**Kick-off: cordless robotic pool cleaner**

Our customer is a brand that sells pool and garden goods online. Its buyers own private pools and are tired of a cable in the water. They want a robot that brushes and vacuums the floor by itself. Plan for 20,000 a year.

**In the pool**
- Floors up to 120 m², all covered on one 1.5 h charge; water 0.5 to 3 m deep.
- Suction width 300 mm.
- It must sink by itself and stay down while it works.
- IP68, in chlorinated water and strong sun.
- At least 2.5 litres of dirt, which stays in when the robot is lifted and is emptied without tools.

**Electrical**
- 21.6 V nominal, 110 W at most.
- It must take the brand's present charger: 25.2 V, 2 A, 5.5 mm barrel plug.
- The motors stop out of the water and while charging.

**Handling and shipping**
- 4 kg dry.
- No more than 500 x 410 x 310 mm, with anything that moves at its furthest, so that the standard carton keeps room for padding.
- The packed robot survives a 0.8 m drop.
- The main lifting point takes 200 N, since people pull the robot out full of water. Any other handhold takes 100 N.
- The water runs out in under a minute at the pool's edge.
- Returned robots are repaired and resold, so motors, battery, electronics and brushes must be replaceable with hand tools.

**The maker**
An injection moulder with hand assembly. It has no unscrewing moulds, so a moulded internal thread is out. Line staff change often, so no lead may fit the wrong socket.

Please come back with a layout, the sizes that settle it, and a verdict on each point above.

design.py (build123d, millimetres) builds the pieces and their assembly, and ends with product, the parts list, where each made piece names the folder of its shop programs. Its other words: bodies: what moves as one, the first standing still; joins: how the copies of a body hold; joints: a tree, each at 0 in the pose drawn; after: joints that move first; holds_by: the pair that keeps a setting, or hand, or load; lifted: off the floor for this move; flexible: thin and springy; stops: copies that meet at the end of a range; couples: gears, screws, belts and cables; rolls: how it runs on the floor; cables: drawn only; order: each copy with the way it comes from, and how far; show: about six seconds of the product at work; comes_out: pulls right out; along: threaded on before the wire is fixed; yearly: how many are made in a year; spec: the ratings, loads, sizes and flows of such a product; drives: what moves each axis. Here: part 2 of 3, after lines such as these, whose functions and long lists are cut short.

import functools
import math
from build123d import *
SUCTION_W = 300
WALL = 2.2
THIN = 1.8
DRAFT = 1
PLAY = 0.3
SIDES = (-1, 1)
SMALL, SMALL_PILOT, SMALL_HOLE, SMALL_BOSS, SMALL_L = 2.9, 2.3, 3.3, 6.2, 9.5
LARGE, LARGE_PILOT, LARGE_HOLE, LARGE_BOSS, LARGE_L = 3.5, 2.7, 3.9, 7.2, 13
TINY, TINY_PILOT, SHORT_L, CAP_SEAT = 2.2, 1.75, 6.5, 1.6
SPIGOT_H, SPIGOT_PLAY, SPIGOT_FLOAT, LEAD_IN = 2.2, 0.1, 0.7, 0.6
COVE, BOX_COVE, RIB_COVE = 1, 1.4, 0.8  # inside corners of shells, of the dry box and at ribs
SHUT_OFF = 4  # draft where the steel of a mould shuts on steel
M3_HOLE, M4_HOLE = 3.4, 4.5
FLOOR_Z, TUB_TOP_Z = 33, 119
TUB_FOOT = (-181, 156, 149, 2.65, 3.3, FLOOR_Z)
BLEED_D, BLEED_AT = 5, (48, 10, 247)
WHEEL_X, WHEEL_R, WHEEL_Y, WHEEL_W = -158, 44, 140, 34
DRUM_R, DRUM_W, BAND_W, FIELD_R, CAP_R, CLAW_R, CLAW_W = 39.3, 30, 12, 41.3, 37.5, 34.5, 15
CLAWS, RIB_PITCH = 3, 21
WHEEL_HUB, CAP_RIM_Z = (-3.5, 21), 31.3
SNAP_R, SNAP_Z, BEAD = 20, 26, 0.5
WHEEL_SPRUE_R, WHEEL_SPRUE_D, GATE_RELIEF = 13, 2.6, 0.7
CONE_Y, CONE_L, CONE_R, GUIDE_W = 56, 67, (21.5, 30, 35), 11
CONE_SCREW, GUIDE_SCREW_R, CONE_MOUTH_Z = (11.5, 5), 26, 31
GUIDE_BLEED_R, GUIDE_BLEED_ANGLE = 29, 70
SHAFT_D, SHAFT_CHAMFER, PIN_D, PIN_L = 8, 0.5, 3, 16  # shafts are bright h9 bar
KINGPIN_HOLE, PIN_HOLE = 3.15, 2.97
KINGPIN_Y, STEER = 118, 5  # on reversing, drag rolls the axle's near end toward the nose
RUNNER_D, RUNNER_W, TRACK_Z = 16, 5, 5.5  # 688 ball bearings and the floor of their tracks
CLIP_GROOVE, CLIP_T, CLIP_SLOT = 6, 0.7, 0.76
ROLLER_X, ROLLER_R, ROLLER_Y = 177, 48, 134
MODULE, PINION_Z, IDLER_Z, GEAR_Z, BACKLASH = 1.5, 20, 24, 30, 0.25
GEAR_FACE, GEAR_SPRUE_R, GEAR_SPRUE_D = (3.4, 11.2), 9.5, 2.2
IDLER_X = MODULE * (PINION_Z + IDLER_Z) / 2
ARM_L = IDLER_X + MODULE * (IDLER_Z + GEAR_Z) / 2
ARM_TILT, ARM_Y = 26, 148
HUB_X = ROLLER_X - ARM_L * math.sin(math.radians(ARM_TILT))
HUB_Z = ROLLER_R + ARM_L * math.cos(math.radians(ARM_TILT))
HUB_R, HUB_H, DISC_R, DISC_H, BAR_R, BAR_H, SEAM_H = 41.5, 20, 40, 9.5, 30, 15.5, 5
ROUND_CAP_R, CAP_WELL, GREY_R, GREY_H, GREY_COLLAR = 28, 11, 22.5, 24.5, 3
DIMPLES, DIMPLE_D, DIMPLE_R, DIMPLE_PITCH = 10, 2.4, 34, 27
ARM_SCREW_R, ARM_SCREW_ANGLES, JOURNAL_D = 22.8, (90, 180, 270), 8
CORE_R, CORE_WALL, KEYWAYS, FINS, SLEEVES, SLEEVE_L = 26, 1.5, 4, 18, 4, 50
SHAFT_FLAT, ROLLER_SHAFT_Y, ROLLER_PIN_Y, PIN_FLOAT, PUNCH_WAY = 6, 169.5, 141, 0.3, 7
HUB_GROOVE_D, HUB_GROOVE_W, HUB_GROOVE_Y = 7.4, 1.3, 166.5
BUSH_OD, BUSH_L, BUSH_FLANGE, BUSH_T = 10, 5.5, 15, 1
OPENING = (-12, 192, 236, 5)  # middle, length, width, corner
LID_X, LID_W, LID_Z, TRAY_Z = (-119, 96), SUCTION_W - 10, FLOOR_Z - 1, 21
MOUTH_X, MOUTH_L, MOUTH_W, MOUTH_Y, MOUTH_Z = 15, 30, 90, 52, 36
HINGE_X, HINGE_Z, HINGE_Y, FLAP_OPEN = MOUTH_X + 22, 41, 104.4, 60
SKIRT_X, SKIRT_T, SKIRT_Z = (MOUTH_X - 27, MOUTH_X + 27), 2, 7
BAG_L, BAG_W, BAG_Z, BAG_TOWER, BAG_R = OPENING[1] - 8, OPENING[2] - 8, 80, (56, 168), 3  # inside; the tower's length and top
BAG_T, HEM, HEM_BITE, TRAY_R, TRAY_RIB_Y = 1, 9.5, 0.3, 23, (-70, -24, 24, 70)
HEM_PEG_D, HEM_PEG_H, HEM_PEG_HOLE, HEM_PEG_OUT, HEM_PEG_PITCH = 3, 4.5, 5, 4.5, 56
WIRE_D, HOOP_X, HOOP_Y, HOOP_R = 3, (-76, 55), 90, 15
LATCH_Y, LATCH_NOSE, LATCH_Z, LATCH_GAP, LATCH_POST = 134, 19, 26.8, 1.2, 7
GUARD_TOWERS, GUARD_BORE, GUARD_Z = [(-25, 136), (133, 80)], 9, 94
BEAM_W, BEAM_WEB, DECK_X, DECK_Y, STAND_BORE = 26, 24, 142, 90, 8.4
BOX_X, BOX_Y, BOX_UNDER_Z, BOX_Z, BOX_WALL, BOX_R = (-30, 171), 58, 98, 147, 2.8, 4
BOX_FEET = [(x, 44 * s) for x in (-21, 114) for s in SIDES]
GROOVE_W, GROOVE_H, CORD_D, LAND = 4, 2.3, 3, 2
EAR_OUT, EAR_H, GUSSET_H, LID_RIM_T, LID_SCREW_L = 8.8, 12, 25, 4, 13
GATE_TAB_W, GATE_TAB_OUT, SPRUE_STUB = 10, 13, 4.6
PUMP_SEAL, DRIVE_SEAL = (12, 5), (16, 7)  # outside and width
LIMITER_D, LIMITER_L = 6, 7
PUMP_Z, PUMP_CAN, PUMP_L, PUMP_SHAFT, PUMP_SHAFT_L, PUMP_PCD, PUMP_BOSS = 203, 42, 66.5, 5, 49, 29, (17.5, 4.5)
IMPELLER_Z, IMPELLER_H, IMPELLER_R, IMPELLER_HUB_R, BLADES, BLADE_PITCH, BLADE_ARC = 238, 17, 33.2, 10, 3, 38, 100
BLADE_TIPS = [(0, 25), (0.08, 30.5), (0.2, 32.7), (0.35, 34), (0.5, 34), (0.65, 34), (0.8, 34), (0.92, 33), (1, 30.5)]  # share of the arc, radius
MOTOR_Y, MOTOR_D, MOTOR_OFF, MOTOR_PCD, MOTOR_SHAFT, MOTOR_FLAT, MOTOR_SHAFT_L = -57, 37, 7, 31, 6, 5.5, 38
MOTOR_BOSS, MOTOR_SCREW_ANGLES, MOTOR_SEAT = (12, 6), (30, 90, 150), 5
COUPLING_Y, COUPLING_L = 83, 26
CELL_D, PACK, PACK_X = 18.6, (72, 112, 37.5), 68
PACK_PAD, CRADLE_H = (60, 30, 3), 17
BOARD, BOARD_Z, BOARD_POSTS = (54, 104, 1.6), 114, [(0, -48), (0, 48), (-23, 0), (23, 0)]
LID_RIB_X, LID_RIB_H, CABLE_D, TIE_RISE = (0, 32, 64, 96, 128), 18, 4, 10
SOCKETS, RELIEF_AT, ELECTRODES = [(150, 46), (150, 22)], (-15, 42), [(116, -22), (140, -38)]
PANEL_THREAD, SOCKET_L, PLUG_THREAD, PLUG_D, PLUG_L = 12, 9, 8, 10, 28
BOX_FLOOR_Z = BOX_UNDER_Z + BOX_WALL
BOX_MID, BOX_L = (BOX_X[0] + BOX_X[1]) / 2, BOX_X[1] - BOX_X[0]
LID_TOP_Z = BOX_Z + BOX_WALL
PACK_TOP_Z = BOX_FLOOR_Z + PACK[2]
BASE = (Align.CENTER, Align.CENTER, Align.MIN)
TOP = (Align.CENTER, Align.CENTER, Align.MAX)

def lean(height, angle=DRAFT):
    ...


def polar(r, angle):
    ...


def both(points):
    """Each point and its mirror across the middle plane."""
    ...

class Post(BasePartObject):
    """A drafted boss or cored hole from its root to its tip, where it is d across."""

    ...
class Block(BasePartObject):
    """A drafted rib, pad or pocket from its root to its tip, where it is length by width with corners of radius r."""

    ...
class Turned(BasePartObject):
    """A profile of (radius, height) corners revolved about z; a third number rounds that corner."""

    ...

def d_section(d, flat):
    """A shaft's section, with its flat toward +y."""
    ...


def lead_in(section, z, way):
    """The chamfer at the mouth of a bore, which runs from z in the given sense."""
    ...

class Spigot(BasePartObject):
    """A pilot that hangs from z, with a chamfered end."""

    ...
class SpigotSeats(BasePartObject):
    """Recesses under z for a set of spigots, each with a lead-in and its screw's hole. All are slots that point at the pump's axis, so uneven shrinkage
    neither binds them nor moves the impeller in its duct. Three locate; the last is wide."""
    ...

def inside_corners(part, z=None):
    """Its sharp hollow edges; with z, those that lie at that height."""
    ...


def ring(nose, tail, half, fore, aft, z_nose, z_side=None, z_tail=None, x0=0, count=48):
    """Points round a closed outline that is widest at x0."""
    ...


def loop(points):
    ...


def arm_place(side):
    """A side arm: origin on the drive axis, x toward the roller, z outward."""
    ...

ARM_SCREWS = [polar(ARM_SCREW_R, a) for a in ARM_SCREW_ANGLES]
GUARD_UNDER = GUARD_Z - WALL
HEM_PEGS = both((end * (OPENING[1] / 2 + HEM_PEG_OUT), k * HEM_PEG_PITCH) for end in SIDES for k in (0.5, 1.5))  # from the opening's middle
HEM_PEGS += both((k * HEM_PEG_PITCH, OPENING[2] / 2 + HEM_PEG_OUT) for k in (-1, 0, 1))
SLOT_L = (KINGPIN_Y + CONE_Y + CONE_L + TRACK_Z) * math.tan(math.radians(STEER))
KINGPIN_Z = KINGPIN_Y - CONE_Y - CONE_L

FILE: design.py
def make_axle_guide():
    """The collar on a cone's mouth. The axle's bearing runs in its track; the near one's slot ends the swing, the far one takes the kingpin."""
    r, bore, track = CONE_R[2], SHAFT_D + 2 * PLAY, RUNNER_D + 0.2
    with BuildPart() as guide:
        Post(2 * r - 2, GUIDE_W - 1, GUIDE_W - 2, 0)
        with Locations((-SLOT_L / 2, 0)):
            Block(SLOT_L + bore + 4.4, bore + 4.8, TRACK_Z - 1, KINGPIN_Z - 4.5, bore / 2 + 1, 0.5)
            Block(SLOT_L + track + 5, track + 4.2, GUIDE_W - 1, TRACK_Z - 2, track / 2 + 2, 0.5)
        with GridLocations(0, 2 * GUIDE_SCREW_R, 1, 2):
            Post(9.6, GUIDE_W - 1, 0)
        fillet(inside_corners(guide.part), RIB_COVE)
        Turned((r - 2, 0), (r, 0), (r - 0.3, GUIDE_W, 1), (0, GUIDE_W), (0, GUIDE_W - 2), (r - 2.3, GUIDE_W - 2, COVE))
        with Locations((-SLOT_L / 2, 0)):
            Block(SLOT_L + track + 1, track, GUIDE_W, TRACK_Z, track / 2 - 0.01, 0.6, mode=Mode.SUBTRACT)
            fillet(inside_corners(guide.part, TRACK_Z), RIB_COVE)
            Block(SLOT_L + SHAFT_D + PLAY, bore, KINGPIN_Z - 5, TRACK_Z, SHAFT_D / 2, 1.2, mode=Mode.SUBTRACT)
        with GridLocations(0, 2 * GUIDE_SCREW_R, 1, 2):
            Post(6.4, GUIDE_W, 2, mode=Mode.SUBTRACT)
            Cylinder(SMALL_HOLE / 2, 6, mode=Mode.SUBTRACT)
        with Locations((0, 0, KINGPIN_Z)):
            Cylinder(KINGPIN_HOLE / 2, 20, rotation=(90, 0, 0), mode=Mode.SUBTRACT)
        with PolarLocations(GUIDE_BLEED_R, 2, GUIDE_BLEED_ANGLE):  # behind the wheel, the upper hole lets the cone's air out and the lower one drains it
            Post(BLEED_D, GUIDE_W, GUIDE_W - 2, mode=Mode.SUBTRACT)
    return guide.part


CLIP_Y = (WHEEL_Y + WHEEL_HUB[0] - 0.2 - CLIP_T, WHEEL_Y + WHEEL_HUB[1] + 0.2)
AXLE_Y, RUNNER_Y = CLIP_Y[1] + 3.8, CLIP_Y[0] - RUNNER_W


def make_axle():
    """Along z, about its middle."""
    with BuildPart() as axle:
        Cylinder(SHAFT_D / 2, 2 * AXLE_Y)
        chamfer(axle.edges().filter_by(GeomType.CIRCLE), SHAFT_CHAMFER)
        with Locations(*((0, 0, side * (y + CLIP_T / 2)) for y in CLIP_Y for side in SIDES)):
            Turned((CLIP_GROOVE / 2, -CLIP_SLOT / 2), (5, -CLIP_SLOT / 2), (5, CLIP_SLOT / 2), (CLIP_GROOVE / 2, CLIP_SLOT / 2), mode=Mode.SUBTRACT)
        with Locations((0, 0, KINGPIN_Y)):
            Cylinder(PIN_HOLE / 2, 10, rotation=(90, 0, 0), mode=Mode.SUBTRACT)
    return axle.part


def hook_windows():
    """The core's blades, which reach through the wheel's web to the barbs."""
    with BuildPart() as windows, PolarLocations(SNAP_R + 1.4, CLAWS, 30):
        Block(3.2, 7.4, 4, SNAP_Z, draft=SHUT_OFF)
    return windows.part


def make_wheel():
    """From its inner face outward along z."""
    (a, b), barb, tip = WHEEL_HUB, SNAP_R + BEAD - 0.1, SNAP_Z + 3
    with BuildPart() as hook:  # holds the cap
        with BuildSketch(Plane.XZ):
            Polygon((barb - 4.3, 6), (barb + 0.4, 6), (barb, SNAP_Z + 0.8), (barb - 1.1, tip), (barb - 2.4, tip), align=None)
        extrude(amount=4, both=True)
        Block(3 * SNAP_R, 5.6, 6, tip, mode=Mode.INTERSECT)
    with BuildPart() as wheel:
        Turned((DRUM_R - THIN, 0), (DRUM_R + 0.2, 0), (DRUM_R - 0.2, DRUM_W), (DRUM_R - 1.9, DRUM_W), (DRUM_R - 2.3, 7), (0, 7), (0, 5), (DRUM_R - 2, 5))
        Post(12.6, 5, a)
        Post(12.4, 7, b)
        with Locations((WHEEL_SPRUE_R, 0)):  # the stub of the sprue, clear of tyre and clip
            Post(WHEEL_SPRUE_D + 0.1, 5, a)
        with PolarLocations((DRUM_R + 4) / 2, 6):
            Block(DRUM_R - 7, 1.2, 7, 14)
        with PolarLocations(0, CLAWS, 30):
            add(hook.part)
        add(hook_windows(), mode=Mode.SUBTRACT)
        Post(SHAFT_D + 0.2, b, (a + b) / 2, 0.6, mode=Mode.SUBTRACT)
        Post(SHAFT_D + 0.2, a, (a + b) / 2, 0.6, mode=Mode.SUBTRACT)
    return wheel.part


def make_tyre():
    """A smooth band, three ribbed fields, and three claws that notch the cap; the cap's rim holds its ledge on the drum."""
    with BuildPart() as field:
        with BuildSketch(Plane.XY.offset(BAND_W)):
            Circle(WHEEL_R + 2)
            Circle(FIELD_R, mode=Mode.SUBTRACT)
            with PolarLocations(WHEEL_R, CLAWS):
                Rectangle(12, CLAW_W, mode=Mode.SUBTRACT)
        extrude(amount=WHEEL_W)
    with BuildPart() as tyre:
        Turned((DRUM_R - 0.1, 0), (WHEEL_R, 0, 2), (WHEEL_R, BAND_W), (WHEEL_R - 0.7, WHEEL_W, 5), (CAP_R + 0.2, WHEEL_W), (CAP_R + 0.2, CAP_RIM_Z - 0.1),
               (CAP_R - THIN, CAP_RIM_Z - 0.1), (CAP_R - THIN, DRUM_W), (DRUM_R - 0.4, DRUM_W))
        with PolarLocations(CAP_R, CLAWS, 180 / CLAWS):  # whichever way the cap goes on, its gate's vestige lies in one of these
            Block(2 * GATE_RELIEF, 4, WHEEL_W - 0.9, CAP_RIM_Z - 0.1, draft=0, mode=Mode.SUBTRACT)
        add(field.part, mode=Mode.SUBTRACT)
        for claw in range(CLAWS):
            with PolarLocations(FIELD_R + 0.5, 5, (claw + 0.5) * 360 / CLAWS - 2 * RIB_PITCH, 5 * RIB_PITCH):
                Block(3.2, 3.6, BAND_W, DRUM_W - 1, 1.2)
        with PolarLocations((CLAW_R + CAP_R + 2) / 2, CLAWS):
            Block(CAP_R + 2 - CLAW_R, CLAW_W - 2, DRUM_W, WHEEL_W, 1)
    return tyre.part


def claw_notches():
    with BuildPart() as notches, PolarLocations(CLAW_R + 2.7, CLAWS):
        Block(6, CLAW_W - 1.4, WHEEL_W + 2, CAP_RIM_Z, 1)
    return notches.part


def make_hub_cap():
    crown, r = WHEEL_W + 2.5, SNAP_R + BEAD + 0.2
    with BuildPart() as cap:
        with BuildSketch(Plane.XZ):
            with BuildLine():
                Polyline((CAP_R - 0.1, WHEEL_W + 0.3), (CAP_R, CAP_RIM_Z), (CAP_R - THIN + 0.1, CAP_RIM_Z), (CAP_R - THIN, WHEEL_W - 1.4))
                TangentArc((0, crown - 2), (CAP_R - THIN, WHEEL_W - 1.4), tangent=(1, 0))
                Line((0, crown - 2), (0, crown))
                TangentArc((0, crown), (CAP_R - 0.1, WHEEL_W + 0.3), tangent=(1, 0))
            make_face()
            Polygon((r - 0.15, crown - 1.6), (r, SNAP_Z + 0.25), (SNAP_R, SNAP_Z - 0.45), (SNAP_R + 0.05, SNAP_Z - 0.9), (r + 0.2, SNAP_Z - 2.5),
                    (r + 1.1, SNAP_Z - 2.5), (r + 1.3, crown - 1.6), align=None)  # a ring whose bead is ramped at 45 degrees, so that it strips
        revolve(axis=Axis.Z)
        add(claw_notches(), mode=Mode.SUBTRACT)
    return cap.part


# ---------------------------------------------------------------- side arms and roller

def arm_outline(inset=0):
    with BuildSketch() as outline:
        Circle(HUB_R - inset)
        with Locations((ARM_L, 0)):
            Circle(DISC_R - inset)
        with Locations((ARM_L / 2, 0)):
            Rectangle(ARM_L, 2 * (BAR_R - inset))
    return outline.face()


def make_arm_plate():
    """The arm's inner half, which carries the bushes."""
    with BuildPart() as plate:
        extrude(arm_outline(), SEAM_H)
        extrude(arm_outline(THIN).moved(Pos(0, 0, WALL)), SEAM_H, mode=Mode.SUBTRACT)
        with Locations((0, 0), (ARM_L, 0)):
            Post(BUSH_OD + 4, 0, WALL + BUSH_T - BUSH_L)
            Post(BUSH_OD - 0.1, WALL, WALL + BUSH_T - BUSH_L, 0.6, mode=Mode.SUBTRACT)
        with Locations(*ARM_SCREWS):
            Cylinder(LARGE_HOLE / 2, 12, mode=Mode.SUBTRACT)
        with Locations((IDLER_X, 0)):
            Post(JOURNAL_D + 4, WALL, GEAR_FACE[0] - 0.2)
            Post(JOURNAL_D - 0.1, GEAR_FACE[0], WALL, mode=Mode.SUBTRACT)
            Cylinder(SMALL_HOLE / 2, 12, mode=Mode.SUBTRACT)
    return plate.part


def arm_body(inset=0):
    low = SEAM_H - bool(inset)
    with BuildPart() as body:
        with Locations((ARM_L / 2, 0)):
            grow = lean(BAR_H - SEAM_H, 12)
            Block(ARM_L + 2 * (BAR_R - grow - inset), 2 * (BAR_R - grow - inset), low, BAR_H - inset, BAR_R - grow - inset - 0.01, 12)
        if inset:
            fillet(body.edges().group_by(Axis.Z)[-1], COVE)
        Turned((0, low), (HUB_R - inset, low), (HUB_R - 0.6 - inset, HUB_H - inset, 5 - inset), (0, HUB_H - inset))
        with Locations((ARM_L, 0)):
            Turned((0, low), (DISC_R - inset, low), (DISC_R - 0.2 - inset, DISC_H - inset, 3 - inset), (0, DISC_H - inset))
    return body.part


CAP_FLOOR, CAP_GAP = 16.5, 0.5  # the gap takes the vestige of the cap's gate
DIMPLES_AT = [polar(DIMPLE_R, 180 + DIMPLE_PITCH * (k - (DIMPLES - 1) / 2)) for k in range(DIMPLES)]


def make_arm_housing():
    well = ROUND_CAP_R + CAP_GAP + 2
    with BuildPart() as housing:
        add(arm_body())
        fillet(inside_corners(housing.part, DISC_H), RIB_COVE)
        add(arm_body(2), mode=Mode.SUBTRACT)
        Turned((0, CAP_FLOOR - 2), (well, CAP_FLOOR - 2), (well + 0.1, HUB_H - 2, COVE), (well + 2, HUB_H - 2), (well + 2, HUB_H - 1), (0, HUB_H - 1))
        with Locations(*ARM_SCREWS):  # wells and journal
            Post(10.4, CAP_FLOOR - 1, WALL)
        with Locations((IDLER_X, 0)):
            Post(JOURNAL_D - 0.15, BAR_H, WALL + LEAD_IN, 0.6)
            Post(JOURNAL_D - 0.15 - 2 * LEAD_IN, WALL + LEAD_IN, WALL, 45)
            Post(JOURNAL_D + 1.6, HUB_H - 1.5, GEAR_FACE[1] + 0.3)
            Post(SMALL_PILOT - 0.2, WALL, HUB_H - 2.5, 0.6, mode=Mode.SUBTRACT)
        Post(SMALL_BOSS, CAP_FLOOR - 1, GEAR_FACE[1] + 0.3)
        with Locations((ARM_L, 0, BAR_H)):  # the collar in which the grey hub turns
            Turned((GREY_R + 0.8, -0.5), (GREY_R + 3.2, -0.5), (GREY_R + 3, GREY_COLLAR, 0.8), (GREY_R + 0.9, GREY_COLLAR))
        Post(2 * (ROUND_CAP_R + CAP_GAP), HUB_H + 1, CAP_FLOOR, mode=Mode.SUBTRACT)
        Cylinder(SMALL_PILOT / 2, 2 * HUB_H, mode=Mode.SUBTRACT)
        with Locations(*ARM_SCREWS):
            Post(7.2, CAP_FLOOR + 1, 2 * WALL, mode=Mode.SUBTRACT)
            Cylinder(LARGE_HOLE / 2, 12, mode=Mode.SUBTRACT)
        with Locations((ARM_L, 0)):
            Cylinder(7.2, 2 * HUB_H, mode=Mode.SUBTRACT)
        with Locations(*DIMPLES_AT):
            Post(DIMPLE_D, HUB_H + 1, HUB_H - 0.8, 20, mode=Mode.SUBTRACT)
            Post(DIMPLE_D, HUB_H - 0.8, HUB_H - 2, 0, mode=Mode.SUBTRACT)  # they run through the wall, and let the arm's air out
    return housing.part


def make_round_cap():
    """Hides the arm's screws. Origin on its underside."""
    top, hole, well = HUB_H + 0.5 - CAP_FLOOR, SMALL_HOLE / 2, CAP_WELL / 2
    with BuildPart() as cap:
        Turned((hole, 0), (well + 1.6, 0), (well + 1.8, top - 2), (ROUND_CAP_R - 1.7, top - 2), (ROUND_CAP_R - 1.6, 0), (ROUND_CAP_R, 0), (ROUND_CAP_R - 0.1, top, 0.8),
               (well, top), (well - 0.1, CAP_SEAT), (hole, CAP_SEAT))
    return cap.part


def make_grey_hub():
    """Turns with the roller's shaft and fends off walls; a bead in its bore lies in the shaft's groove."""
    bead = HUB_GROOVE_Y - ARM_Y
    with BuildPart() as hub:
        Turned((GREY_R - 2, BAR_H + 0.6), (GREY_R, BAR_H + 0.6), (GREY_R - 0.2, GREY_H, 1.5), (0, GREY_H), (0, GREY_H - 2), (GREY_R - 2.2, GREY_H - 2))
        Post(12.6, GREY_H - 1, GEAR_FACE[1] + 0.1)
        fillet(inside_corners(hub.part, GREY_H - 2), COVE)
        extrude(d_section(SHAFT_D - 0.08, SHAFT_FLAT - 0.08), GREY_H - 2, mode=Mode.SUBTRACT)
        Post(SHAFT_D + 0.2, GEAR_FACE[1], GREY_H - 10, mode=Mode.SUBTRACT)
        Turned((HUB_GROOVE_D / 2 + 0.02, bead), (SHAFT_D / 2 + 0.2, bead - 1), (SHAFT_D / 2 + 0.2, bead + 1))
    return hub.part


def gear_outline(teeth):
    """Involute teeth of 20 degrees; one points along +x."""
    pitch = MODULE * teeth / 2
    base, tip, root = pitch * math.cos(math.radians(20)), pitch + MODULE, pitch - 1.25 * MODULE
    involute = lambda r: math.degrees(math.tan(math.acos(base / r)) - math.acos(base / r))
    half = lambda r: 90 / teeth - math.degrees(BACKLASH / 4 / pitch) + involute(pitch) - involute(max(r, base))
    radii = [max(base, root) + (tip - max(base, root)) * k / 4 for k in range(5)]
    with BuildSketch() as outline:
        with BuildLine():
            for middle in (360 * k / teeth for k in range(teeth)):
                for way in SIDES:
                    Spline(*(polar(r, middle + way * half(r)) for r in radii))
                    Line(polar(root, middle + way * half(root)), polar(base, middle + way * half(root)))
                Line(polar(tip, middle - half(tip)), polar(tip, middle + half(tip)))
                Line(polar(root, middle + half(root)), polar(root, middle + 360 / teeth - half(root)))
        make_face()
    return outline.face()


def spur_gear(teeth, bore, stub=False):
    """Rim, web and hub of even walls. Where the hub's face runs against a shoulder, the sprue's stub stands beside it."""
    face, rim = GEAR_FACE[1] - GEAR_FACE[0], MODULE * (teeth / 2 - 1.25) - 2.4
    with BuildPart() as gear:
        extrude(gear_outline(teeth), face)
        Turned((6.6, 0), (rim, 0), (rim - 0.1, 2.6), (6.7, 2.6), mode=Mode.SUBTRACT)
        Turned((6.6, face), (6.7, face - 2.6), (rim - 0.1, face - 2.6), (rim, face), mode=Mode.SUBTRACT)
        extrude(bore, face, mode=Mode.SUBTRACT)
        add(lead_in(bore, 0, 1), mode=Mode.SUBTRACT)
        if stub:
            with Locations((0, -GEAR_SPRUE_R)):
                Post(GEAR_SPRUE_D + 0.1, face / 2, face)
    return gear.part


def make_pinion():
    """Pressed on, it keeps the drive shaft in the arm."""
    return spur_gear(PINION_Z, d_section(SHAFT_D - 0.08, SHAFT_FLAT - 0.08))


def make_idler():
    return spur_gear(IDLER_Z, Face(Wire.make_circle(JOURNAL_D / 2 + 0.08)), stub=True)


def make_roller_gear():
    return spur_gear(GEAR_Z, d_section(SHAFT_D + 0.1, SHAFT_FLAT + 0.1), stub=True)


def flatted_shaft(length, flats):
    """From z = 0, with a flat of the given length toward +y at each end."""
    with BuildPart() as shaft:
        Cylinder(SHAFT_D / 2, length, align=BASE)
        chamfer(shaft.edges().filter_by(GeomType.CIRCLE), SHAFT_CHAMFER)
        for z, flat in zip((0, length), flats):
            with Locations((0, SHAFT_FLAT, z)):
                Box(SHAFT_D, SHAFT_D, 2 * flat, mode=Mode.SUBTRACT)
    return shaft.part


ROLLER_FLAT = ROLLER_SHAFT_Y - ARM_Y - GEAR_FACE[0]
DRIVE_SHAFT_Y = COUPLING_Y + COUPLING_L / 2 + 1.1
DRIVE_SHAFT_L = ARM_Y + GEAR_FACE[1] - DRIVE_SHAFT_Y
DRIVE_FLATS = (COUPLING_L / 2, GEAR_FACE[1] - GEAR_FACE[0])


def make_roller_shaft():
    with BuildPart() as shaft:
        add(flatted_shaft(2 * ROLLER_SHAFT_Y, (ROLLER_FLAT, ROLLER_FLAT)))
        with Locations(*((0, 0, ROLLER_SHAFT_Y + side * ROLLER_PIN_Y) for side in SIDES)):
            Cylinder(PIN_D / 2, 10, rotation=(90, 0, 0), mode=Mode.SUBTRACT)
        with Locations(*((0, 0, ROLLER_SHAFT_Y + side * HUB_GROOVE_Y - HUB_GROOVE_W / 2) for side in SIDES)):
            Turned((HUB_GROOVE_D / 2, 0), (5, 0), (5, HUB_GROOVE_W), (HUB_GROOVE_D / 2, HUB_GROOVE_W), mode=Mode.SUBTRACT)
    return shaft.part


def make_drive_shaft():
    with BuildPart() as shaft:
        add(flatted_shaft(DRIVE_SHAFT_L, DRIVE_FLATS))
    return shaft.part


def make_coupling():
    """Joins the gearmotor's D-shaft to the drive shaft."""
    middle = COUPLING_L / 2
    with BuildPart() as coupling:
        Post(12.6, COUPLING_L, 0)
        extrude(d_section(MOTOR_SHAFT + 0.27, MOTOR_FLAT + 0.27), middle - 1, taper=0.55, mode=Mode.SUBTRACT)
        extrude(d_section(SHAFT_D + 0.3, SHAFT_FLAT + 0.3).moved(Pos(0, 0, COUPLING_L)), 1 - middle, taper=0.55, mode=Mode.SUBTRACT)
        add(lead_in(d_section(MOTOR_SHAFT + 0.27, MOTOR_FLAT + 0.27), 0, 1), mode=Mode.SUBTRACT)
        add(lead_in(d_section(SHAFT_D + 0.3, SHAFT_FLAT + 0.3), COUPLING_L, -1), mode=Mode.SUBTRACT)
    return coupling.part


def core_section():
    """The roller's tube; its four grooves key the sleeves outside and the end caps inside."""
    with BuildSketch() as section:
        Circle(CORE_R)
        Circle(CORE_R - CORE_WALL, mode=Mode.SUBTRACT)
        with PolarLocations(CORE_R - 2.2, KEYWAYS):
            Rectangle(2.6, 3.2 + 2 * CORE_WALL)
        with PolarLocations(CORE_R, KEYWAYS):
            Rectangle(4, 3.2, mode=Mode.SUBTRACT)
    return section.face()


def make_roller_core():
    with BuildPart() as core:
        extrude(core_section(), ROLLER_Y, both=True)
    return core.part


def make_roller_cap():
    """From the core's end outward; the shaft's spring pin lies in the hub's slot, and a straight punch reaches it through the rim's notches."""
    r, hub = CORE_R - CORE_WALL - 0.05, ARM_Y + WALL + BUSH_T - BUSH_L - PLAY - ROLLER_Y
    with BuildPart() as cap:
        Turned((0, 0), (r - 2, 0), (r - THIN, -10), (r - 0.2, -10), (r, 0), (CORE_R + 2.5, 0), (CORE_R + 2.2, hub, 0.8), (CORE_R + 0.4, hub), (CORE_R + 0.2, 2), (0, 2))
        with PolarLocations(r, KEYWAYS):
            Block(7, 3.4 + 2 * CORE_WALL, -11, 0, draft=0.5, mode=Mode.SUBTRACT)
        with PolarLocations(15.5, KEYWAYS, 45):  # the core floods and drains through these
            Cylinder(4, 5, mode=Mode.SUBTRACT)
        Post(14.6, 1, hub)
        Post(12.4, 1, -8)
        Post(SHAFT_D + 0.06, hub, 0, 0.6, mode=Mode.SUBTRACT)
        Post(SHAFT_D + 0.06, -8, 0, 0.6, mode=Mode.SUBTRACT)
        Block(PIN_D + 0.1, 20, hub + 1, ROLLER_PIN_Y - ROLLER_Y - PIN_D / 2 - PIN_FLOAT, mode=Mode.SUBTRACT)
        with GridLocations(0, 2 * CORE_R + 2, 1, 2):
            Block(PUNCH_WAY, 6, hub + 1, ROLLER_PIN_Y - ROLLER_Y - PUNCH_WAY / 2, mode=Mode.SUBTRACT)
    return cap.part


def make_brush_sleeve():
    """Soft scrubbing fins."""
    with BuildPart() as sleeve:
        Turned((CORE_R + 0.02, 0), (CORE_R + 2.2, 0), (CORE_R + 1.7, SLEEVE_L), (CORE_R + 0.02, SLEEVE_L))
        with PolarLocations((CORE_R + ROLLER_R + 0.6) / 2, FINS, 5):
            Block(ROLLER_R - CORE_R - 1.6, 1.1, 0, SLEEVE_L, draft=0.5)
        with PolarLocations(CORE_R - 0.4, KEYWAYS):
            Box(2.8, 3, SLEEVE_L, align=BASE)
    return sleeve.part


SPONGE_W, SPONGE_BORE = ROLLER_Y - SLEEVES * SLEEVE_L / 2, 2 * CORE_R - 4


def make_sponge_ring():
    with BuildPart() as sponge:
        Cylinder(ROLLER_R, SPONGE_W, align=BASE)
        Cylinder(SPONGE_BORE / 2, SPONGE_W, align=BASE, mode=Mode.SUBTRACT)
    return sponge.part


# ---------------------------------------------------------------- belly and filter

MOUTHS = [(MOUTH_X, side * MOUTH_Y) for side in SIDES]
TRAY = (OPENING[1] - 14, OPENING[2] - 14, TRAY_R)
FLANGE_Z, TRAY_FLOOR_Z = LID_Z - WALL, TRAY_Z + 2


def tray(inset=0):
    with BuildPart() as body:
        with Locations((OPENING[0], 0)):
            Block(TRAY[0] - 8 - 2 * inset, TRAY[1] - 8 - 2 * inset, LID_Z + bool(inset), TRAY_Z + inset, TRAY[2] - 4 - inset, 20)
    return body.part


def make_belly_lid():
    """Closes the tub and clamps the bag's hem."""
    with BuildPart() as slot:
        add(skirt_blank(SKIRT_T + 1, 2))
        Block(SKIRT_T - 0.45, LID_W + 4, SKIRT_Z, FLANGE_Z, draft=0.5, mode=Mode.INTERSECT)
    with BuildPart() as socket:  # three crush ribs grip a hoop's leg
        Post(WIRE_D + 0.15, TRAY_Z + 17, TRAY_FLOOR_Z, 0.6)
        with PolarLocations(WIRE_D / 2 + 0.38, 3):
            Post(1, TRAY_FLOOR_Z, TRAY_Z + 15, 0, mode=Mode.SUBTRACT)
    with BuildPart() as ribs, Locations(*((OPENING[0], y) for y in TRAY_RIB_Y)):  # they carry the water that stands on the lid when the robot is lifted
        Block(OPENING[1], 1.3, TRAY_Z, LID_Z - 1, draft=0.5)
    with BuildPart() as lid:
        extrude(Face(loop(ring(*TUB_FOOT[:2], LID_W / 2, *TUB_FOOT[3:5], FLANGE_Z))), WALL, (0, 0, 1))
        with Locations((sum(LID_X) / 2, 0)):
            Box(LID_X[1] - LID_X[0], 2 * SUCTION_W, 100, mode=Mode.INTERSECT)
        with Locations(*((MOUTH_X, side * (LATCH_Y + 7)) for side in SIDES)):
            Block(2 * LATCH_NOSE + 4, 30, FLANGE_Z - 1, LID_Z + 1, 5, mode=Mode.SUBTRACT)
        add(tray())
        with Locations((OPENING[0], 0)):  # a ridge bites the hem, and the bag is stretched over the rim inside it
            Block(OPENING[1] + 5.5, OPENING[2] + 5.5, LID_Z, LID_Z + HEM_BITE, OPENING[3] + 2.75)
            Block(OPENING[1] + 2.5, OPENING[2] + 2.5, LID_Z + 1, LID_Z, OPENING[3] + 1.25, mode=Mode.SUBTRACT)
            Block(BAG_L - 0.2, BAG_W - 0.2, LID_Z, LID_Z + 7, 2.5, 2)
            Block(BAG_L - 3.8, BAG_W - 3.8, LID_Z + 9, LID_Z, 1, mode=Mode.SUBTRACT)
            with Locations(*((x, y, LID_Z) for x, y in HEM_PEGS)):  # pegs pass through the hem into the tub's floor, and hold a clogged bag against the pump
                Turned((0, 0), (HEM_PEG_D / 2, 0), (HEM_PEG_D / 2 - 0.05, HEM_PEG_H - 1.5), (0.7, HEM_PEG_H), (0, HEM_PEG_H))
        with Locations(*((x, 0) for x in SKIRT_X)):
            Block(SKIRT_T + 3, LID_W - 12, FLANGE_Z + 1, FLANGE_Z - 6)
            Block(SKIRT_T + 3, TRAY[1], FLANGE_Z + 1, TRAY_Z - 5)
        add(tray(2).cut(ribs.part), mode=Mode.SUBTRACT)
        with Locations(*MOUTHS):
            Block(MOUTH_L + 3.6, MOUTH_W + 3.6, TRAY_Z + 1, MOUTH_Z, 5)
            Block(MOUTH_L, MOUTH_W, TRAY_Z - 1, MOUTH_Z, 3.2, mode=Mode.SUBTRACT)
        with Locations((HINGE_X, 0)), GridLocations(0, 2 * HINGE_Y, 1, 2):
            Block(8, 3.6, TRAY_Z + 1, HINGE_Z + 4)
        with Locations((HINGE_X, 0)):
            Block(8, 2 * MOUTH_Y - MOUTH_W - 10.8, TRAY_Z + 1, HINGE_Z + 2)
            Block(WIRE_D + 0.1, 8, HINGE_Z + 3, HINGE_Z - WIRE_D / 2, mode=Mode.SUBTRACT)
        with Locations(*((HINGE_X, side * HINGE_Y, HINGE_Z) for side in SIDES)):
            Cylinder(WIRE_D / 2 + 0.08, 8, rotation=(90, 0, 0), mode=Mode.SUBTRACT)
        with Locations(*((x, side * HOOP_Y) for x in HOOP_X for side in SIDES)):
            Post(7, TRAY_Z + 1, TRAY_Z + 17)
            add(socket.part, mode=Mode.SUBTRACT)
        with Locations(*((x, 0) for x in SKIRT_X)):
            add(slot.part, mode=Mode.SUBTRACT)
    return lid.part


def skirt_outline(past=0):
    """Corners (y, z) of a skirt where it stands: its top follows the lid's underside, and its lower edge flares to the suction width."""
    inner, end = TRAY[1] / 2 - 4, LID_W / 2 - 4 + past
    half = [(inner + 2, TRAY_Z), (inner + 5.5, FLANGE_Z), (end, FLANGE_Z), (end, FLANGE_Z - 2), (SUCTION_W / 2, SKIRT_Z)]
    return [*half[::-1], *((-y, z) for y, z in half)]


def skirt_blank(thickness, past=0):
    with BuildPart() as blank:
        with BuildSketch(Plane.YZ):
            Polygon(*skirt_outline(past), align=None)
        extrude(amount=thickness / 2, both=True)
    return blank.part


def make_skirt():
    """Two rubber strips wall the suction channel."""
    with BuildPart() as skirt:
        add(skirt_blank(SKIRT_T))
    return skirt.part


FLAP_REACH, FLAP_W = HINGE_X - MOUTH_X + MOUTH_L / 2 + 3, MOUTH_W + 10


def make_flap():
    """Hinged behind its mouth, it throws the dirt forward into the large part of the bag."""
    under, (cos, sin) = MOUTH_Z - HINGE_Z, polar(1, FLAP_OPEN)
    tail = (HINGE_Z - TRAY_FLOOR_Z + under * cos) / sin
    with BuildPart() as cheek:
        with BuildSketch(Plane.XZ) as side:
            Polygon((-tail, under), (16, under), (16, under + 1.6), (3, 3.3), (-3.2, 3.3), (0.1 - tail, under + 2), align=None)
            fillet(side.vertices().group_by(Axis.Y)[-1], 2.5)
            Circle(WIRE_D / 2 + 0.15, mode=Mode.SUBTRACT)
        extrude(amount=2, both=True)
        Block(50, 2.5, under, 4, mode=Mode.INTERSECT)
    with BuildPart() as flap:
        with BuildSketch(Plane.XY.offset(under)), Locations((FLAP_REACH / 2 + 1, 0)):
            Rectangle(FLAP_REACH - 2, FLAP_W)
        extrude(amount=1.6)
        with GridLocations(0, FLAP_W - 3, 1, 2):
            add(cheek.part)
    return flap.part


def make_hinge_rod():
    with BuildPart() as rod:
        Cylinder(WIRE_D / 2, 2 * HINGE_Y + 11)
    return rod.part


def hoop(top):
    """Stainless wire that holds the bag up, from the floor of its sockets."""
    with BuildPart() as wire:
        with BuildLine() as path:
            FilletPolyline((0, -HOOP_Y, 0), (0, -HOOP_Y, top), (0, HOOP_Y, top), (0, HOOP_Y, 0), radius=HOOP_R)
        with BuildSketch(Plane((0, -HOOP_Y, 0))):
            Circle(WIRE_D / 2)
        sweep(path=path.line)
    return wire.part


HOOP_H = [z - BAG_T - WIRE_D / 2 - TRAY_FLOOR_Z for z in (BAG_TOWER[1], BAG_Z)]


def make_tall_hoop():
    return hoop(HOOP_H[0])


def make_low_hoop():
    return hoop(HOOP_H[1])


BAG_X, HEM_Z = (OPENING[0] - BAG_L / 2, OPENING[0] + BAG_L / 2), LID_Z + BAG_T


def bag_corners(out=0):
    """The bag seen from the side, tall ahead of the dry box and low under it: x, z and radius of each corner, from the front hem round to the rear one."""
    front, rear, step = BAG_X[0] - out, BAG_X[1] + out, BAG_X[0] + BAG_TOWER[0] + out
    top, low = BAG_TOWER[1] - BAG_T + out, BAG_Z - BAG_T + out
    return [(front, HEM_Z, 0), (front, top, BAG_R + out), (step, top, BAG_R + out), (step, low, BAG_R + BAG_T - out), (rear, low, BAG_R + out), (rear, HEM_Z, 0)]


def bag_outline(out=0):
    with BuildSketch() as outline:
        Polygon(*((x, z) for x, z, _ in bag_corners(out)[::-1]), align=None)
        for x, z, r in bag_corners(out)[1:-1]:
            fillet(outline.vertices().sort_by_distance((x, z, 0))[0], r)
    return outline.sketch


def make_filter_bag():
    """The band of a bag sewn from four flat cuts of polyester needle felt, 3.1 litres."""
    with BuildPart() as band:
        with BuildSketch(Plane.XZ):
            add(bag_outline(BAG_T))
            add(bag_outline(), mode=Mode.SUBTRACT)
        extrude(amount=BAG_W / 2, both=True)
    return band.part


def make_bag_side():
    with BuildPart() as side:
        extrude(bag_outline(BAG_T), BAG_T)
    return side.part


def make_bag_hem():
    """The bag's collar, laid over the lid's pegs and clamped between lid and tub."""
    with BuildPart() as hem:
        with BuildSketch():
            RectangleRounded(OPENING[1] + 2 * HEM, OPENING[2] + 2 * HEM, OPENING[3] + HEM)
            RectangleRounded(BAG_L, BAG_W, 1, mode=Mode.SUBTRACT)
            with Locations(*HEM_PEGS):
                Circle(HEM_PEG_D / 2, mode=Mode.SUBTRACT)
        extrude(amount=BAG_T)
    return hem.part


def make_latch():
    """A turn-button."""
    with BuildPart() as latch:
        with BuildSketch(), Locations((LATCH_NOSE / 2 - 4, 0)):
            SlotOverall(LATCH_NOSE + 8, 14)
        extrude(amount=FLANGE_Z - LATCH_Z)
        chamfer(latch.edges().group_by(Axis.Z)[-1], 0.8)
        Post(LATCH_POST + 5, 1, FLOOR_Z - LATCH_Z)
        with Locations((LATCH_NOSE - 6.5, 0)):
            Block(10, 2, 0, -6, 0.9)
        Post(LATCH_POST + 0.35, FLOOR_Z - LATCH_Z, 0, mode=Mode.SUBTRACT)
    return latch.part

def make_guard():
    """A lattice deck that keeps the bag down. Spigots in slots locate it on the tub, and the dry box on its four stands."""
    (beam_x, beam_y), front = GUARD_TOWERS[0], GUARD_TOWERS[0][0] - BEAM_W / 2
    with BuildPart() as guard:
        with BuildSketch(Plane.XY.offset(GUARD_UNDER)):
            with Locations((beam_x, 0)):
                RectangleRounded(BEAM_W, 2 * beam_y + 8.4, 2)
            with Locations(((front + DECK_X) / 2, 0)):
                RectangleRounded(DECK_X - front, 2 * DECK_Y, 2)
            with Locations((49, 0)), GridLocations(19, 19, 6, 9):
                RectangleRounded(15.5, 15.5, 2, mode=Mode.SUBTRACT)
        extrude(amount=WALL)
        with Locations((beam_x, 0)), GridLocations(BEAM_W - 4, 0, 2, 1):
            Block(1.5, 2 * beam_y + 3, GUARD_UNDER, BAG_Z + 1, draft=0.5)
        with Locations((front + 2, 0)):  # this web keeps the impeller upright in its duct
            Block(1.5, 2 * beam_y + 3, GUARD_Z, GUARD_Z + BEAM_WEB, draft=0.5)
        with Locations((123, 0)):
            Block(1.5, 2 * DECK_Y - 3, GUARD_UNDER, BAG_Z + 3, draft=0.5)
        with Locations(*((54.5, y) for y in (-87, -28.5, 28.5, 87))):
            Block(137, 1.5, GUARD_UNDER, GUARD_UNDER - 8, draft=0.5)
        with Locations(*both(GUARD_TOWERS)):
            Post(LARGE_BOSS, GUARD_Z, GUARD_Z + 10)
        with Locations(*BOX_FEET):
            Post(STAND_BORE + 2 * THIN, GUARD_UNDER, BOX_UNDER_Z)
        for z in (GUARD_UNDER, GUARD_Z):
            fillet(inside_corners(guard.part, z), RIB_COVE)
        with Locations(*both(GUARD_TOWERS)):
            Spigot(GUARD_UNDER)
            Post(LARGE_PILOT, GUARD_UNDER - SPIGOT_H, GUARD_Z + 10, 0, mode=Mode.SUBTRACT)
        with Locations(*BOX_FEET):
            Post(STAND_BORE, GUARD_UNDER, BOX_UNDER_Z - SPIGOT_H - WALL, mode=Mode.SUBTRACT)
        SpigotSeats(BOX_FEET, BOX_UNDER_Z)
    return guard.part


# ---------------------------------------------------------------- dry box

RIM_W = 2 * LAND + GROOVE_W
RIM_SIZE = (BOX_L + 2 * lean(BOX_Z - BOX_FLOOR_Z, 0.8), 2 * BOX_Y + 2 * lean(BOX_Z - BOX_FLOOR_Z, 0.8))
EAR_PLACES = [Pos(BOX_MID + dx, side * (RIM_SIZE[1] / 2 + EAR_OUT)) * Rot(0, 0, side * 90) for dx in (-94, -47, 0, 47, 94) for side in SIDES]  # x points outward
EAR_PLACES += [Pos(BOX_MID + end * (RIM_SIZE[0] / 2 + EAR_OUT), y) * Rot(0, 0, 90 - end * 90) for end in SIDES for y in (-24, 24)]
EARS = [(place.position.X, place.position.Y) for place in EAR_PLACES]
MOTOR = Plane((HUB_X, MOTOR_Y, HUB_Z), (-1, 0, 0), (0, -1, 0)).location
MOTOR_SCREWS = [(x, -MOTOR_OFF - y) for x, y in (polar(MOTOR_PCD / 2, a) for a in MOTOR_SCREW_ANGLES)]
PUMP_SCREWS = [(0, side * PUMP_PCD / 2) for side in SIDES]
MOTOR_SEAL_Z, PUMP_SEAL_Z = MOTOR_BOSS[1] + 2, PUMP_Z + PUMP_BOSS[1] + 2
TOWER_TOP_Z, PUMP_HEAD_Z = PUMP_Z + 4, PUMP_Z + LIMITER_L
MOTOR_SEALS_END, PUMP_SEALS_END = MOTOR_SEAL_Z + 2 * DRIVE_SEAL[1] + 0.8, PUMP_SEAL_Z + 2 * PUMP_SEAL[1] + 0.8


def box_body(inset=0):
    """The box without its flange; the rear of its floor is bevelled to clear the roller's tunnel."""
    grow = BOX_WALL - inset
    with BuildPart() as body:
        with Locations((BOX_MID, 0)):
            Block(BOX_L + 2 * grow, 2 * (BOX_Y + grow), BOX_Z + bool(inset), BOX_UNDER_Z + inset, BOX_R + grow, 0.8)
        split(bisect_by=Plane((HUB_X, 0, HUB_Z), z_dir=Plane(arm_place(1)).x_dir).offset(16 - inset), keep=Keep.BOTTOM)
        fillet([edge for face in body.faces().filter_by(lambda f: f.normal_at().Z < -0.5) for edge in face.edges()], BOX_COVE + grow)
    return body.part


def rim_outline(out):
    with BuildSketch() as outline, Locations((BOX_MID, 0)):
        RectangleRounded(RIM_SIZE[0] + 2 * out, RIM_SIZE[1] + 2 * out, BOX_R + 1 + out)
    return outline.face()


def gusset():
    """Ties an ear of the flange to the wall."""
    wall = 1.5 - EAR_OUT
    with BuildPart() as rib:
        with BuildSketch(Plane.XZ):
            Polygon((wall, BOX_Z - 1), (wall, BOX_Z - GUSSET_H), (2, BOX_Z - EAR_H), (2.2, BOX_Z - 1), align=None)
        extrude(amount=2, both=True)
        Block(3 * EAR_OUT, 1.8, BOX_Z, BOX_Z - GUSSET_H - 1, draft=0.6, mode=Mode.INTERSECT)
    return rib.part


def make_dry_box():
    with BuildPart() as seat:  # three ribs, square to the shaft, carry the gearmotor
        for x, _, z in ((MOTOR * Pos(*p)).position for p in MOTOR_SCREWS):
            with Locations((x, MOTOR_Y - 1.5)):
                Block(4.4, 3, BOX_UNDER_Z, z + 2.5, draft=0)
        add(box_body(1), mode=Mode.INTERSECT)
    with BuildPart() as room:
        add(box_body(BOX_WALL))
        with Locations((PACK_X, 0)), GridLocations(PACK[0] + 3.2, 0, 2, 1):  # the pack's cradle stiffens the floor
            Block(1.6, 2 * BOX_Y + 4, BOX_UNDER_Z, BOX_UNDER_Z + CRADLE_H, draft=0.6, mode=Mode.SUBTRACT)
        fillet(room.edges(Select.NEW).filter_by(lambda edge: (edge @ 0.5).Z < BOX_UNDER_Z + CRADLE_H - 1), RIB_COVE)
    with BuildPart() as box:
        add(box_body())
        extrude(rim_outline(RIM_W).moved(Pos(0, 0, BOX_Z)), -GROOVE_H - BOX_WALL, taper=DRAFT)
        fillet(inside_corners(box.part), BOX_COVE)
        with Locations(*EAR_PLACES):
            add(gusset())
        fillet(inside_corners(box.part).filter_by(lambda edge: edge.length > EAR_H), RIB_COVE)
        with Locations(*EAR_PLACES):
            Post(SMALL_BOSS + 0.4, BOX_Z, BOX_Z - EAR_H)
        add(room.part, mode=Mode.SUBTRACT)
        extrude((rim_outline(LAND + GROOVE_W) - rim_outline(LAND)).moved(Pos(0, 0, BOX_Z)), -GROOVE_H, mode=Mode.SUBTRACT)
        with Locations(*EARS):
            Post(SMALL_PILOT - 0.1, BOX_Z, BOX_Z - EAR_H + 1.8, 0.6, mode=Mode.SUBTRACT)
        add(seat.part)
        with Locations(MOTOR):
            Post(DRIVE_SEAL[0] + 4, 2, MOTOR_SEALS_END, 0.8)
            with Locations(*MOTOR_SCREWS):
                Post(8.4, 2, MOTOR_SEAT)
            Post(MOTOR_BOSS[0] + 0.15, MOTOR_SEAL_Z + 1, -0.5, 0.6, mode=Mode.SUBTRACT)
            Post(DRIVE_SEAL[0] - 0.35, MOTOR_SEALS_END, MOTOR_SEAL_Z, 0.6, mode=Mode.SUBTRACT)
            with Locations(*MOTOR_SCREWS):
                Post(M3_HOLE - 0.2, -1, 10, 0, mode=Mode.SUBTRACT)
                Post(5.4, MOTOR_SEAT - 0.8, 10, 0, mode=Mode.SUBTRACT)
        with Locations(*BOX_FEET):
            Post(LARGE_BOSS, BOX_UNDER_Z + 1, BOX_UNDER_Z + 14)
            Spigot(BOX_UNDER_Z)
            Post(LARGE_PILOT - 0.1, BOX_UNDER_Z - SPIGOT_H, BOX_UNDER_Z + 11.8, 0.6, mode=Mode.SUBTRACT)
        with Locations((BOX_MID, 0)):  # the stub of the sprue
            Post(SPRUE_STUB, BOX_UNDER_Z, BOX_UNDER_Z - SPIGOT_H)
        with Locations(*BOARD_POSTS):
            Post(SMALL_BOSS, BOX_UNDER_Z + 1, BOARD_Z)
            Post(SMALL_PILOT - 0.1, BOARD_Z, BOX_FLOOR_Z + 1, 0.6, mode=Mode.SUBTRACT)
        with Locations((PACK_X, 0)), GridLocations(40, PACK[1] + 3.6, 2, 2):
            Block(1.6, 3, BOX_UNDER_Z + 1, BOX_FLOOR_Z + 14, draft=0.5)
    return box.part


def make_box_seal():
    """A round cord of soft EPDM, 50 Shore A, moulded endless; squeezed by 23% it pushes with 1 N a mm."""
    with BuildPart() as seal:
        path = rim_outline(LAND + GROOVE_W / 2).outer_wire()
        with BuildSketch(Plane(path @ 0, z_dir=path % 0)):
            Circle(CORD_D / 2)
        sweep(path=path)
    return seal.part


def make_box_lid():
    """Carries the pump motor in its tower; deep ribs keep the tower upright at 3 m, a rim rib keeps the seal even, and a lip locates it in the box."""
    with BuildPart() as lid:
        extrude(rim_outline(RIM_W).moved(Pos(0, 0, BOX_Z)), LID_RIM_T, taper=DRAFT)
        extrude(rim_outline(LAND + GROOVE_W - 0.8).moved(Pos(0, 0, BOX_Z)), LID_RIM_T + 6, taper=DRAFT)
        extrude(rim_outline(LAND + 1.2).moved(Pos(0, 0, LID_TOP_Z)), LID_RIM_T + 6, taper=-DRAFT, mode=Mode.SUBTRACT)
        fillet(inside_corners(lid.part), RIB_COVE)
        with Locations(*EARS):
            Post(SMALL_BOSS + 1.4, BOX_Z, BOX_Z + LID_RIM_T)
        with Locations((BOX_MID - RIM_SIZE[0] / 2 - GATE_TAB_OUT + 3, 0)):  # the tab through which the rim is filled and packed
            Block(6, GATE_TAB_W, BOX_Z, BOX_Z + LID_RIM_T)
        extrude(rim_outline(-SPIGOT_PLAY).moved(Pos(0, 0, BOX_Z)), -3, taper=DRAFT)
        chamfer(lid.edges().group_by(Axis.Z)[0], LEAD_IN)
        extrude(rim_outline(-1.7).moved(Pos(0, 0, BOX_Z - 3)), 3, taper=DRAFT, mode=Mode.SUBTRACT)
        with Locations(*((x, 0) for x in LID_RIB_X)):
            Block(1.4, 2 * BOX_Y + 9, BOX_Z + 1, LID_TOP_Z + LID_RIB_H, draft=0.6)
        with Locations(((BOX_X[1] + 4.5) / 2, 0)):
            Block(BOX_X[1] + 4.5, 1.4, BOX_Z + 1, LID_TOP_Z + LID_RIB_H - 1, draft=0.6)
        Post(PUMP_CAN + 0.4 + 2 * BOX_WALL, BOX_Z + 1, TOWER_TOP_Z)
        crossings = inside_corners(lid.part).filter_by(lambda edge: edge.bounding_box().size.Z > LID_RIB_H / 2)
        fillet(inside_corners(lid.part, LID_TOP_Z) + crossings, RIB_COVE)
        with Locations((PACK_X, 0)), GridLocations(0, CELL_D, 1, 2):  # these press on the battery's pad
            Block(PACK_PAD[0] - 4, 1.6, BOX_Z + 1, PACK_TOP_Z + 2)
        fillet(inside_corners(lid.part, BOX_Z).filter_by(lambda edge: rim_outline(-1).is_inside(edge @ 0.5 - Vector(0, 0, BOX_Z))), RIB_COVE)
        Post(PUMP_BOSS[0] + 4.6, PUMP_Z + 1, PUMP_HEAD_Z)
        Post(PUMP_SEAL[0] + 4.4, PUMP_Z + 1, PUMP_SEALS_END, 0.8)
        with Locations(*PUMP_SCREWS):
            Post(LIMITER_D + 5, PUMP_Z + 1, PUMP_HEAD_Z)
        Post(PUMP_CAN + 0.4, BOX_Z, PUMP_Z, mode=Mode.SUBTRACT)
        fillet(inside_corners(lid.part, PUMP_Z), BOX_COVE)
        Post(PUMP_BOSS[0] + 0.1, PUMP_Z, PUMP_Z + PUMP_BOSS[1] + 0.2, mode=Mode.SUBTRACT)
        Post(PUMP_SHAFT + 3, PUMP_Z, PUMP_SEAL_Z, 0, mode=Mode.SUBTRACT)
        Post(PUMP_SEAL[0] - 0.3, PUMP_SEALS_END, PUMP_SEAL_Z, 0.6, mode=Mode.SUBTRACT)
        with Locations(*PUMP_SCREWS):  # each screw clamps a steel sleeve, not the plastic, and has an O-ring round it under its flange
            Post(LIMITER_D + 0.05, PUMP_HEAD_Z, PUMP_Z, 0.5, mode=Mode.SUBTRACT)
            Post(LIMITER_D + 2.4, PUMP_HEAD_Z, PUMP_HEAD_Z - 0.8, 0, mode=Mode.SUBTRACT)
        with Locations(*((x, y, LID_TOP_Z) for x, y in ELECTRODES)):
            Cylinder(2.1, 12, mode=Mode.SUBTRACT)
            Cylinder(3.2, 1.6, mode=Mode.SUBTRACT)
        with Locations(*((x, y, BOX_Z) for x, y in (*SOCKETS, RELIEF_AT))):
            Cylinder(PANEL_THREAD / 2 + 0.1, 12, mode=Mode.SUBTRACT)
        with Locations(*((x, y, BOX_Z) for x, y in EARS)):
            Cylinder(SMALL_HOLE / 2, 12, mode=Mode.SUBTRACT)
    return lid.part


def helicoid(radii, under=None, over=0):
    """A band along a blade's helix, from the hub out to radii: under to over about the helix, or up from below the hub, with its ends and its rim leaning in."""
    sections = []
    for t, r in radii:
        z = 2 + BLADE_PITCH * BLADE_ARC * t / 360
        low, inner = -1 if under is None else z + under, IMPELLER_HUB_R - 1.2
        spread = lean(z - low, SHUT_OFF) if under is None else 0
        aside = spread * (1 - 2 * t)
        sections.append(Rot(0, 0, -BLADE_ARC * t) * Wire.make_polygon([(inner, aside, low), (r + spread, aside, low), (r, 0, z + over), (inner, 0, z + over)]))
    return Solid.make_loft(sections)


def make_impeller():
    """Three blades on a hub with a D-bore; turning anticlockwise from above, it throws the water up."""
    seat, r = PUMP_Z + PUMP_SHAFT_L - IMPELLER_Z, IMPELLER_HUB_R
    with BuildPart() as root:  # under a blade the hub's draft is turned round
        add(helicoid([(t, r + 2) for t, _ in BLADE_TIPS]))
        Post(2 * r + 0.1, IMPELLER_H, 0, 0.6, mode=Mode.INTERSECT)
    with BuildPart() as impeller:
        with PolarLocations(0, BLADES):
            add(helicoid(BLADE_TIPS, -1, 1))
        Cylinder(IMPELLER_R, 3 * IMPELLER_H, mode=Mode.INTERSECT)
        Turned((4.4, 0), (4.6, seat), (r - 2.2, seat), (r - 2, 0), (r, 0), (r - 0.2, IMPELLER_H), (0, IMPELLER_H), (0, 0))
        with PolarLocations(0, BLADES):
            add(root.part)
        extrude(d_section(PUMP_SHAFT + 0.24, PUMP_SHAFT - 0.26), seat, taper=0.6, mode=Mode.SUBTRACT)
        Cylinder(M3_HOLE / 2, 3 * IMPELLER_H, mode=Mode.SUBTRACT)
    return impeller.part


def make_pack_pad():
    """Foam, squeezed by a third between pack and lid."""
    with BuildPart() as pad:
        with BuildSketch():
            RectangleRounded(*PACK_PAD[:2], 2)
        extrude(amount=PACK_PAD[2])
    return pad.part


def make_controller():
    with BuildPart() as board:
        with BuildSketch():
            RectangleRounded(*BOARD[:2], 3)
            with Locations(*BOARD_POSTS):
                Circle(1.6, mode=Mode.SUBTRACT)
        extrude(amount=BOARD[2])
    return board.part



TIE_POST_R = LARGE_BOSS / 2 + lean(TIE_RISE, 0.5)
TIE_REACH = TIE_POST_R + CABLE_D / 2


def pan_screw(d, length, head, height, point):
    with BuildPart() as screw:
        Turned((0, -length), (d / 2 - point / 2, -length), (d / 2, point - length), (d / 2, 0), (head / 2, 0), (head / 2, height, 0.45 * height), (0, height))
        with Locations((0, 0, height)), PolarLocations(0, 2, 0, 180):
            Box(0.55 * head, 0.13 * head, height, mode=Mode.SUBTRACT)
    return screw.part


def tapping_screw(d, length):
    return pan_screw(d, length, 1.9 * d, 0.83 * d, 0.8 * d)


def hexagon(flats, bore, z0, z1):
    with BuildPart() as nut:
        with BuildSketch(Plane.XY.offset(z0)):
            RegularPolygon(flats / 2, 6, major_radius=False, rotation=30)
            Circle(bore / 2, mode=Mode.SUBTRACT)
        extrude(amount=z1 - z0)
    return nut.part


def washer(bore, outside, thickness):
    with BuildPart() as part:
        Turned((bore / 2, 0), (outside / 2, 0), (outside / 2, thickness), (bore / 2, thickness))
    return part.part


def o_ring(bore, cord):
    with BuildPart() as part:
        Torus((bore + cord) / 2, cord / 2)
    return part.part


def make_pin():
    with BuildPart() as pin:
        Cylinder(PIN_D / 2, PIN_L, align=BASE)
        chamfer(pin.edges().filter_by(GeomType.CIRCLE), 0.3)
    return pin.part


def make_spring_pin():
    """ISO 13337 as it sits in its hole."""
    r = PIN_D / 2
    with BuildPart() as pin:
        Turned((r - 0.3, 0), (r - 0.15, 0), (r, 0.6), (r, PIN_L - 0.6), (r - 0.15, PIN_L), (r - 0.3, PIN_L))
        with Locations((r, 0)):
            Box(r, 0.36, PIN_L, align=BASE, mode=Mode.SUBTRACT)
    return pin.part


def make_cable_tie():
    """Drawn round a post of the dome, and round the lead that slants past its -y side."""
    with BuildPart() as tie:
        with BuildSketch(), Locations((0, -CABLE_D / 2)):
            for strap, mode in ((1, Mode.ADD), (0, Mode.SUBTRACT)):
                RectangleRounded(2 * (TIE_POST_R + strap) + 1, 2 * (TIE_POST_R + strap) + CABLE_D, 2.5 + strap, mode=mode)
        extrude(amount=1.25, both=True)
        with Locations((TIE_POST_R + 2.7, 0)):
            Box(3.6, 5, 4.7)
    return tie.part


def make_clip():
    with BuildPart() as clip:
        with BuildSketch():
            Circle(CLIP_GROOVE)
            Circle(CLIP_GROOVE / 2, mode=Mode.SUBTRACT)
            Polygon((0, -2.5), (7, -2.9), (7, 2.9), (0, 2.5), align=None, mode=Mode.SUBTRACT)
        extrude(amount=CLIP_T)
    return clip.part


def make_push_on():
    """Toothed washer for a 3 mm rod; its rim lies at z = 0."""
    with BuildPart() as part:
        Turned((WIRE_D / 2 - 0.03, 1.1), (4, 0), (4.85, 0), (4.85, 0.2), (4, 0.2), (WIRE_D / 2 - 0.03, 1.3))
    return part.part


def make_bush():
    end, bore = BUSH_T - BUSH_L, SHAFT_D / 2 + 0.03
    with BuildPart() as bush:
        Turned((bore, end), (BUSH_OD / 2 - 0.45, end), (BUSH_OD / 2, end + 0.8), (BUSH_OD / 2, 0), (BUSH_FLANGE / 2, 0), (BUSH_FLANGE / 2, BUSH_T), (bore, BUSH_T))
    return bush.part


def lip_seal(shaft, outside, width):
    """Its sprung side faces the water at +z. Two stand in a row, and the room between them is packed with silicone grease."""
    r, h = shaft / 2, (outside - shaft) / 2
    case = [(0.93, 0), (1, 0.1), (1, 0.9), (0.93, 1), (0.76, 1), (0.72, 0.95), (0.72, 0.28)]
    lip = [(0.3, 0.28), (0.25, 0.42), (0.4, 0.6), (0.4, 0.72), (0.3, 0.95), (0.23, 0.95), (0, 0.72), (0.205, 0.28), (0.22, 0)]
    with BuildPart() as seal:
        Turned(*((r + a * h, b * width) for a, b in case), *((r + a * width, b * width) for a, b in lip))
    return seal.part


def make_panel_socket():
    """M8 socket, fitted from inside the box; origin on its flange."""
    with BuildPart() as socket:
        Turned((0, -6), (4.5, -6), (4.5, -3), (PANEL_THREAD / 2, -3), (PANEL_THREAD / 2, SOCKET_L), (PLUG_THREAD / 2, SOCKET_L), (PLUG_THREAD / 2, SOCKET_L - 7), (0, SOCKET_L - 7))
        add(hexagon(16, 8, -3, 0))
    return socket.part


def make_lead_plug():
    """M8 plug, moulded onto its lead; origin where its ring seats on the socket."""
    with BuildPart() as plug:
        Turned((0, -6), (PLUG_THREAD / 2, -6), (PLUG_THREAD / 2, 0), (PLUG_D / 2, 0), (PLUG_D / 2, 8), (4.5, 8), (4.5, 20), (3, PLUG_L), (0, PLUG_L))
    return plug.part


def make_relief_valve():
    """Lets the gas of a failed cell out, and the pool's pressure only seats it. Origin under its hexagon."""
    with BuildPart() as valve:
        Turned((3, -8), (PANEL_THREAD / 2, -8), (PANEL_THREAD / 2, 3), (7.5, 3), (7.5, 8, 1.5), (0, 8), (0, 2), (3, 2))
        add(hexagon(16, 8, 0, 3))
    return valve.part


def make_pump_motor():
    """775 can; origin on its front face."""
    with BuildPart() as motor:
        Turned((0, -PUMP_L - 4), (8, -PUMP_L - 4), (8, -PUMP_L), (PUMP_CAN / 2, -PUMP_L, 1.5), (PUMP_CAN / 2, 0, 1.5), (PUMP_BOSS[0] / 2, 0), (PUMP_BOSS[0] / 2, PUMP_BOSS[1]), (0, PUMP_BOSS[1]))
        Post(PUMP_SHAFT + 0.06, PUMP_BOSS[1], -20, 0, mode=Mode.SUBTRACT)
        with Locations(*PUMP_SCREWS):
            Cylinder(2, 12, mode=Mode.SUBTRACT)
        with Locations((0, 0, -PUMP_L)), GridLocations(0, 30, 1, 2):
            Box(4.8, 0.5, 7, align=TOP)
    return motor.part


def make_pump_shaft():
    with BuildPart() as shaft:
        Post(PUMP_SHAFT, -19.9, PUMP_SHAFT_L, 0)
        with Locations((0, PUMP_SHAFT - 0.5, PUMP_SHAFT_L)):
            Box(PUMP_SHAFT, PUMP_SHAFT, 30, mode=Mode.SUBTRACT)
        Post(3, PUMP_SHAFT_L, PUMP_SHAFT_L - 8, 0, mode=Mode.SUBTRACT)
    return shaft.part


def make_gearmotor():
    """Origin on its front face, on the shaft; the gearbox's middle lies toward -y."""
    with BuildPart() as motor:
        with Locations((0, -MOTOR_OFF)):
            Turned((0, 0), (MOTOR_D / 2, 0), (MOTOR_D / 2, -24), (17.25, -24), (17.25, -54.8, 2), (5, -54.8), (5, -57.3), (0, -57.3))
            with Locations((0, 0, -54.8)), GridLocations(22, 0, 2, 1):
                Box(0.5, 3, 6, align=TOP)
        with Locations(*MOTOR_SCREWS):
            Cylinder(1.5, 8, mode=Mode.SUBTRACT)
        Cylinder(MOTOR_BOSS[0] / 2, MOTOR_BOSS[1], align=BASE)
        Cylinder(MOTOR_SHAFT / 2 + 0.03, 2 * MOTOR_BOSS[1], mode=Mode.SUBTRACT)
    return motor.part


def make_gearmotor_shaft():
    with BuildPart() as shaft:
        Post(MOTOR_SHAFT, 0.1 - MOTOR_BOSS[1], MOTOR_SHAFT_L, 0)
        chamfer(shaft.edges().group_by(Axis.Z)[-1], 0.5)
        with Locations((0, MOTOR_FLAT, MOTOR_SHAFT_L)):
            Box(MOTOR_SHAFT, MOTOR_SHAFT, COUPLING_L - 1, mode=Mode.SUBTRACT)
    return shaft.part
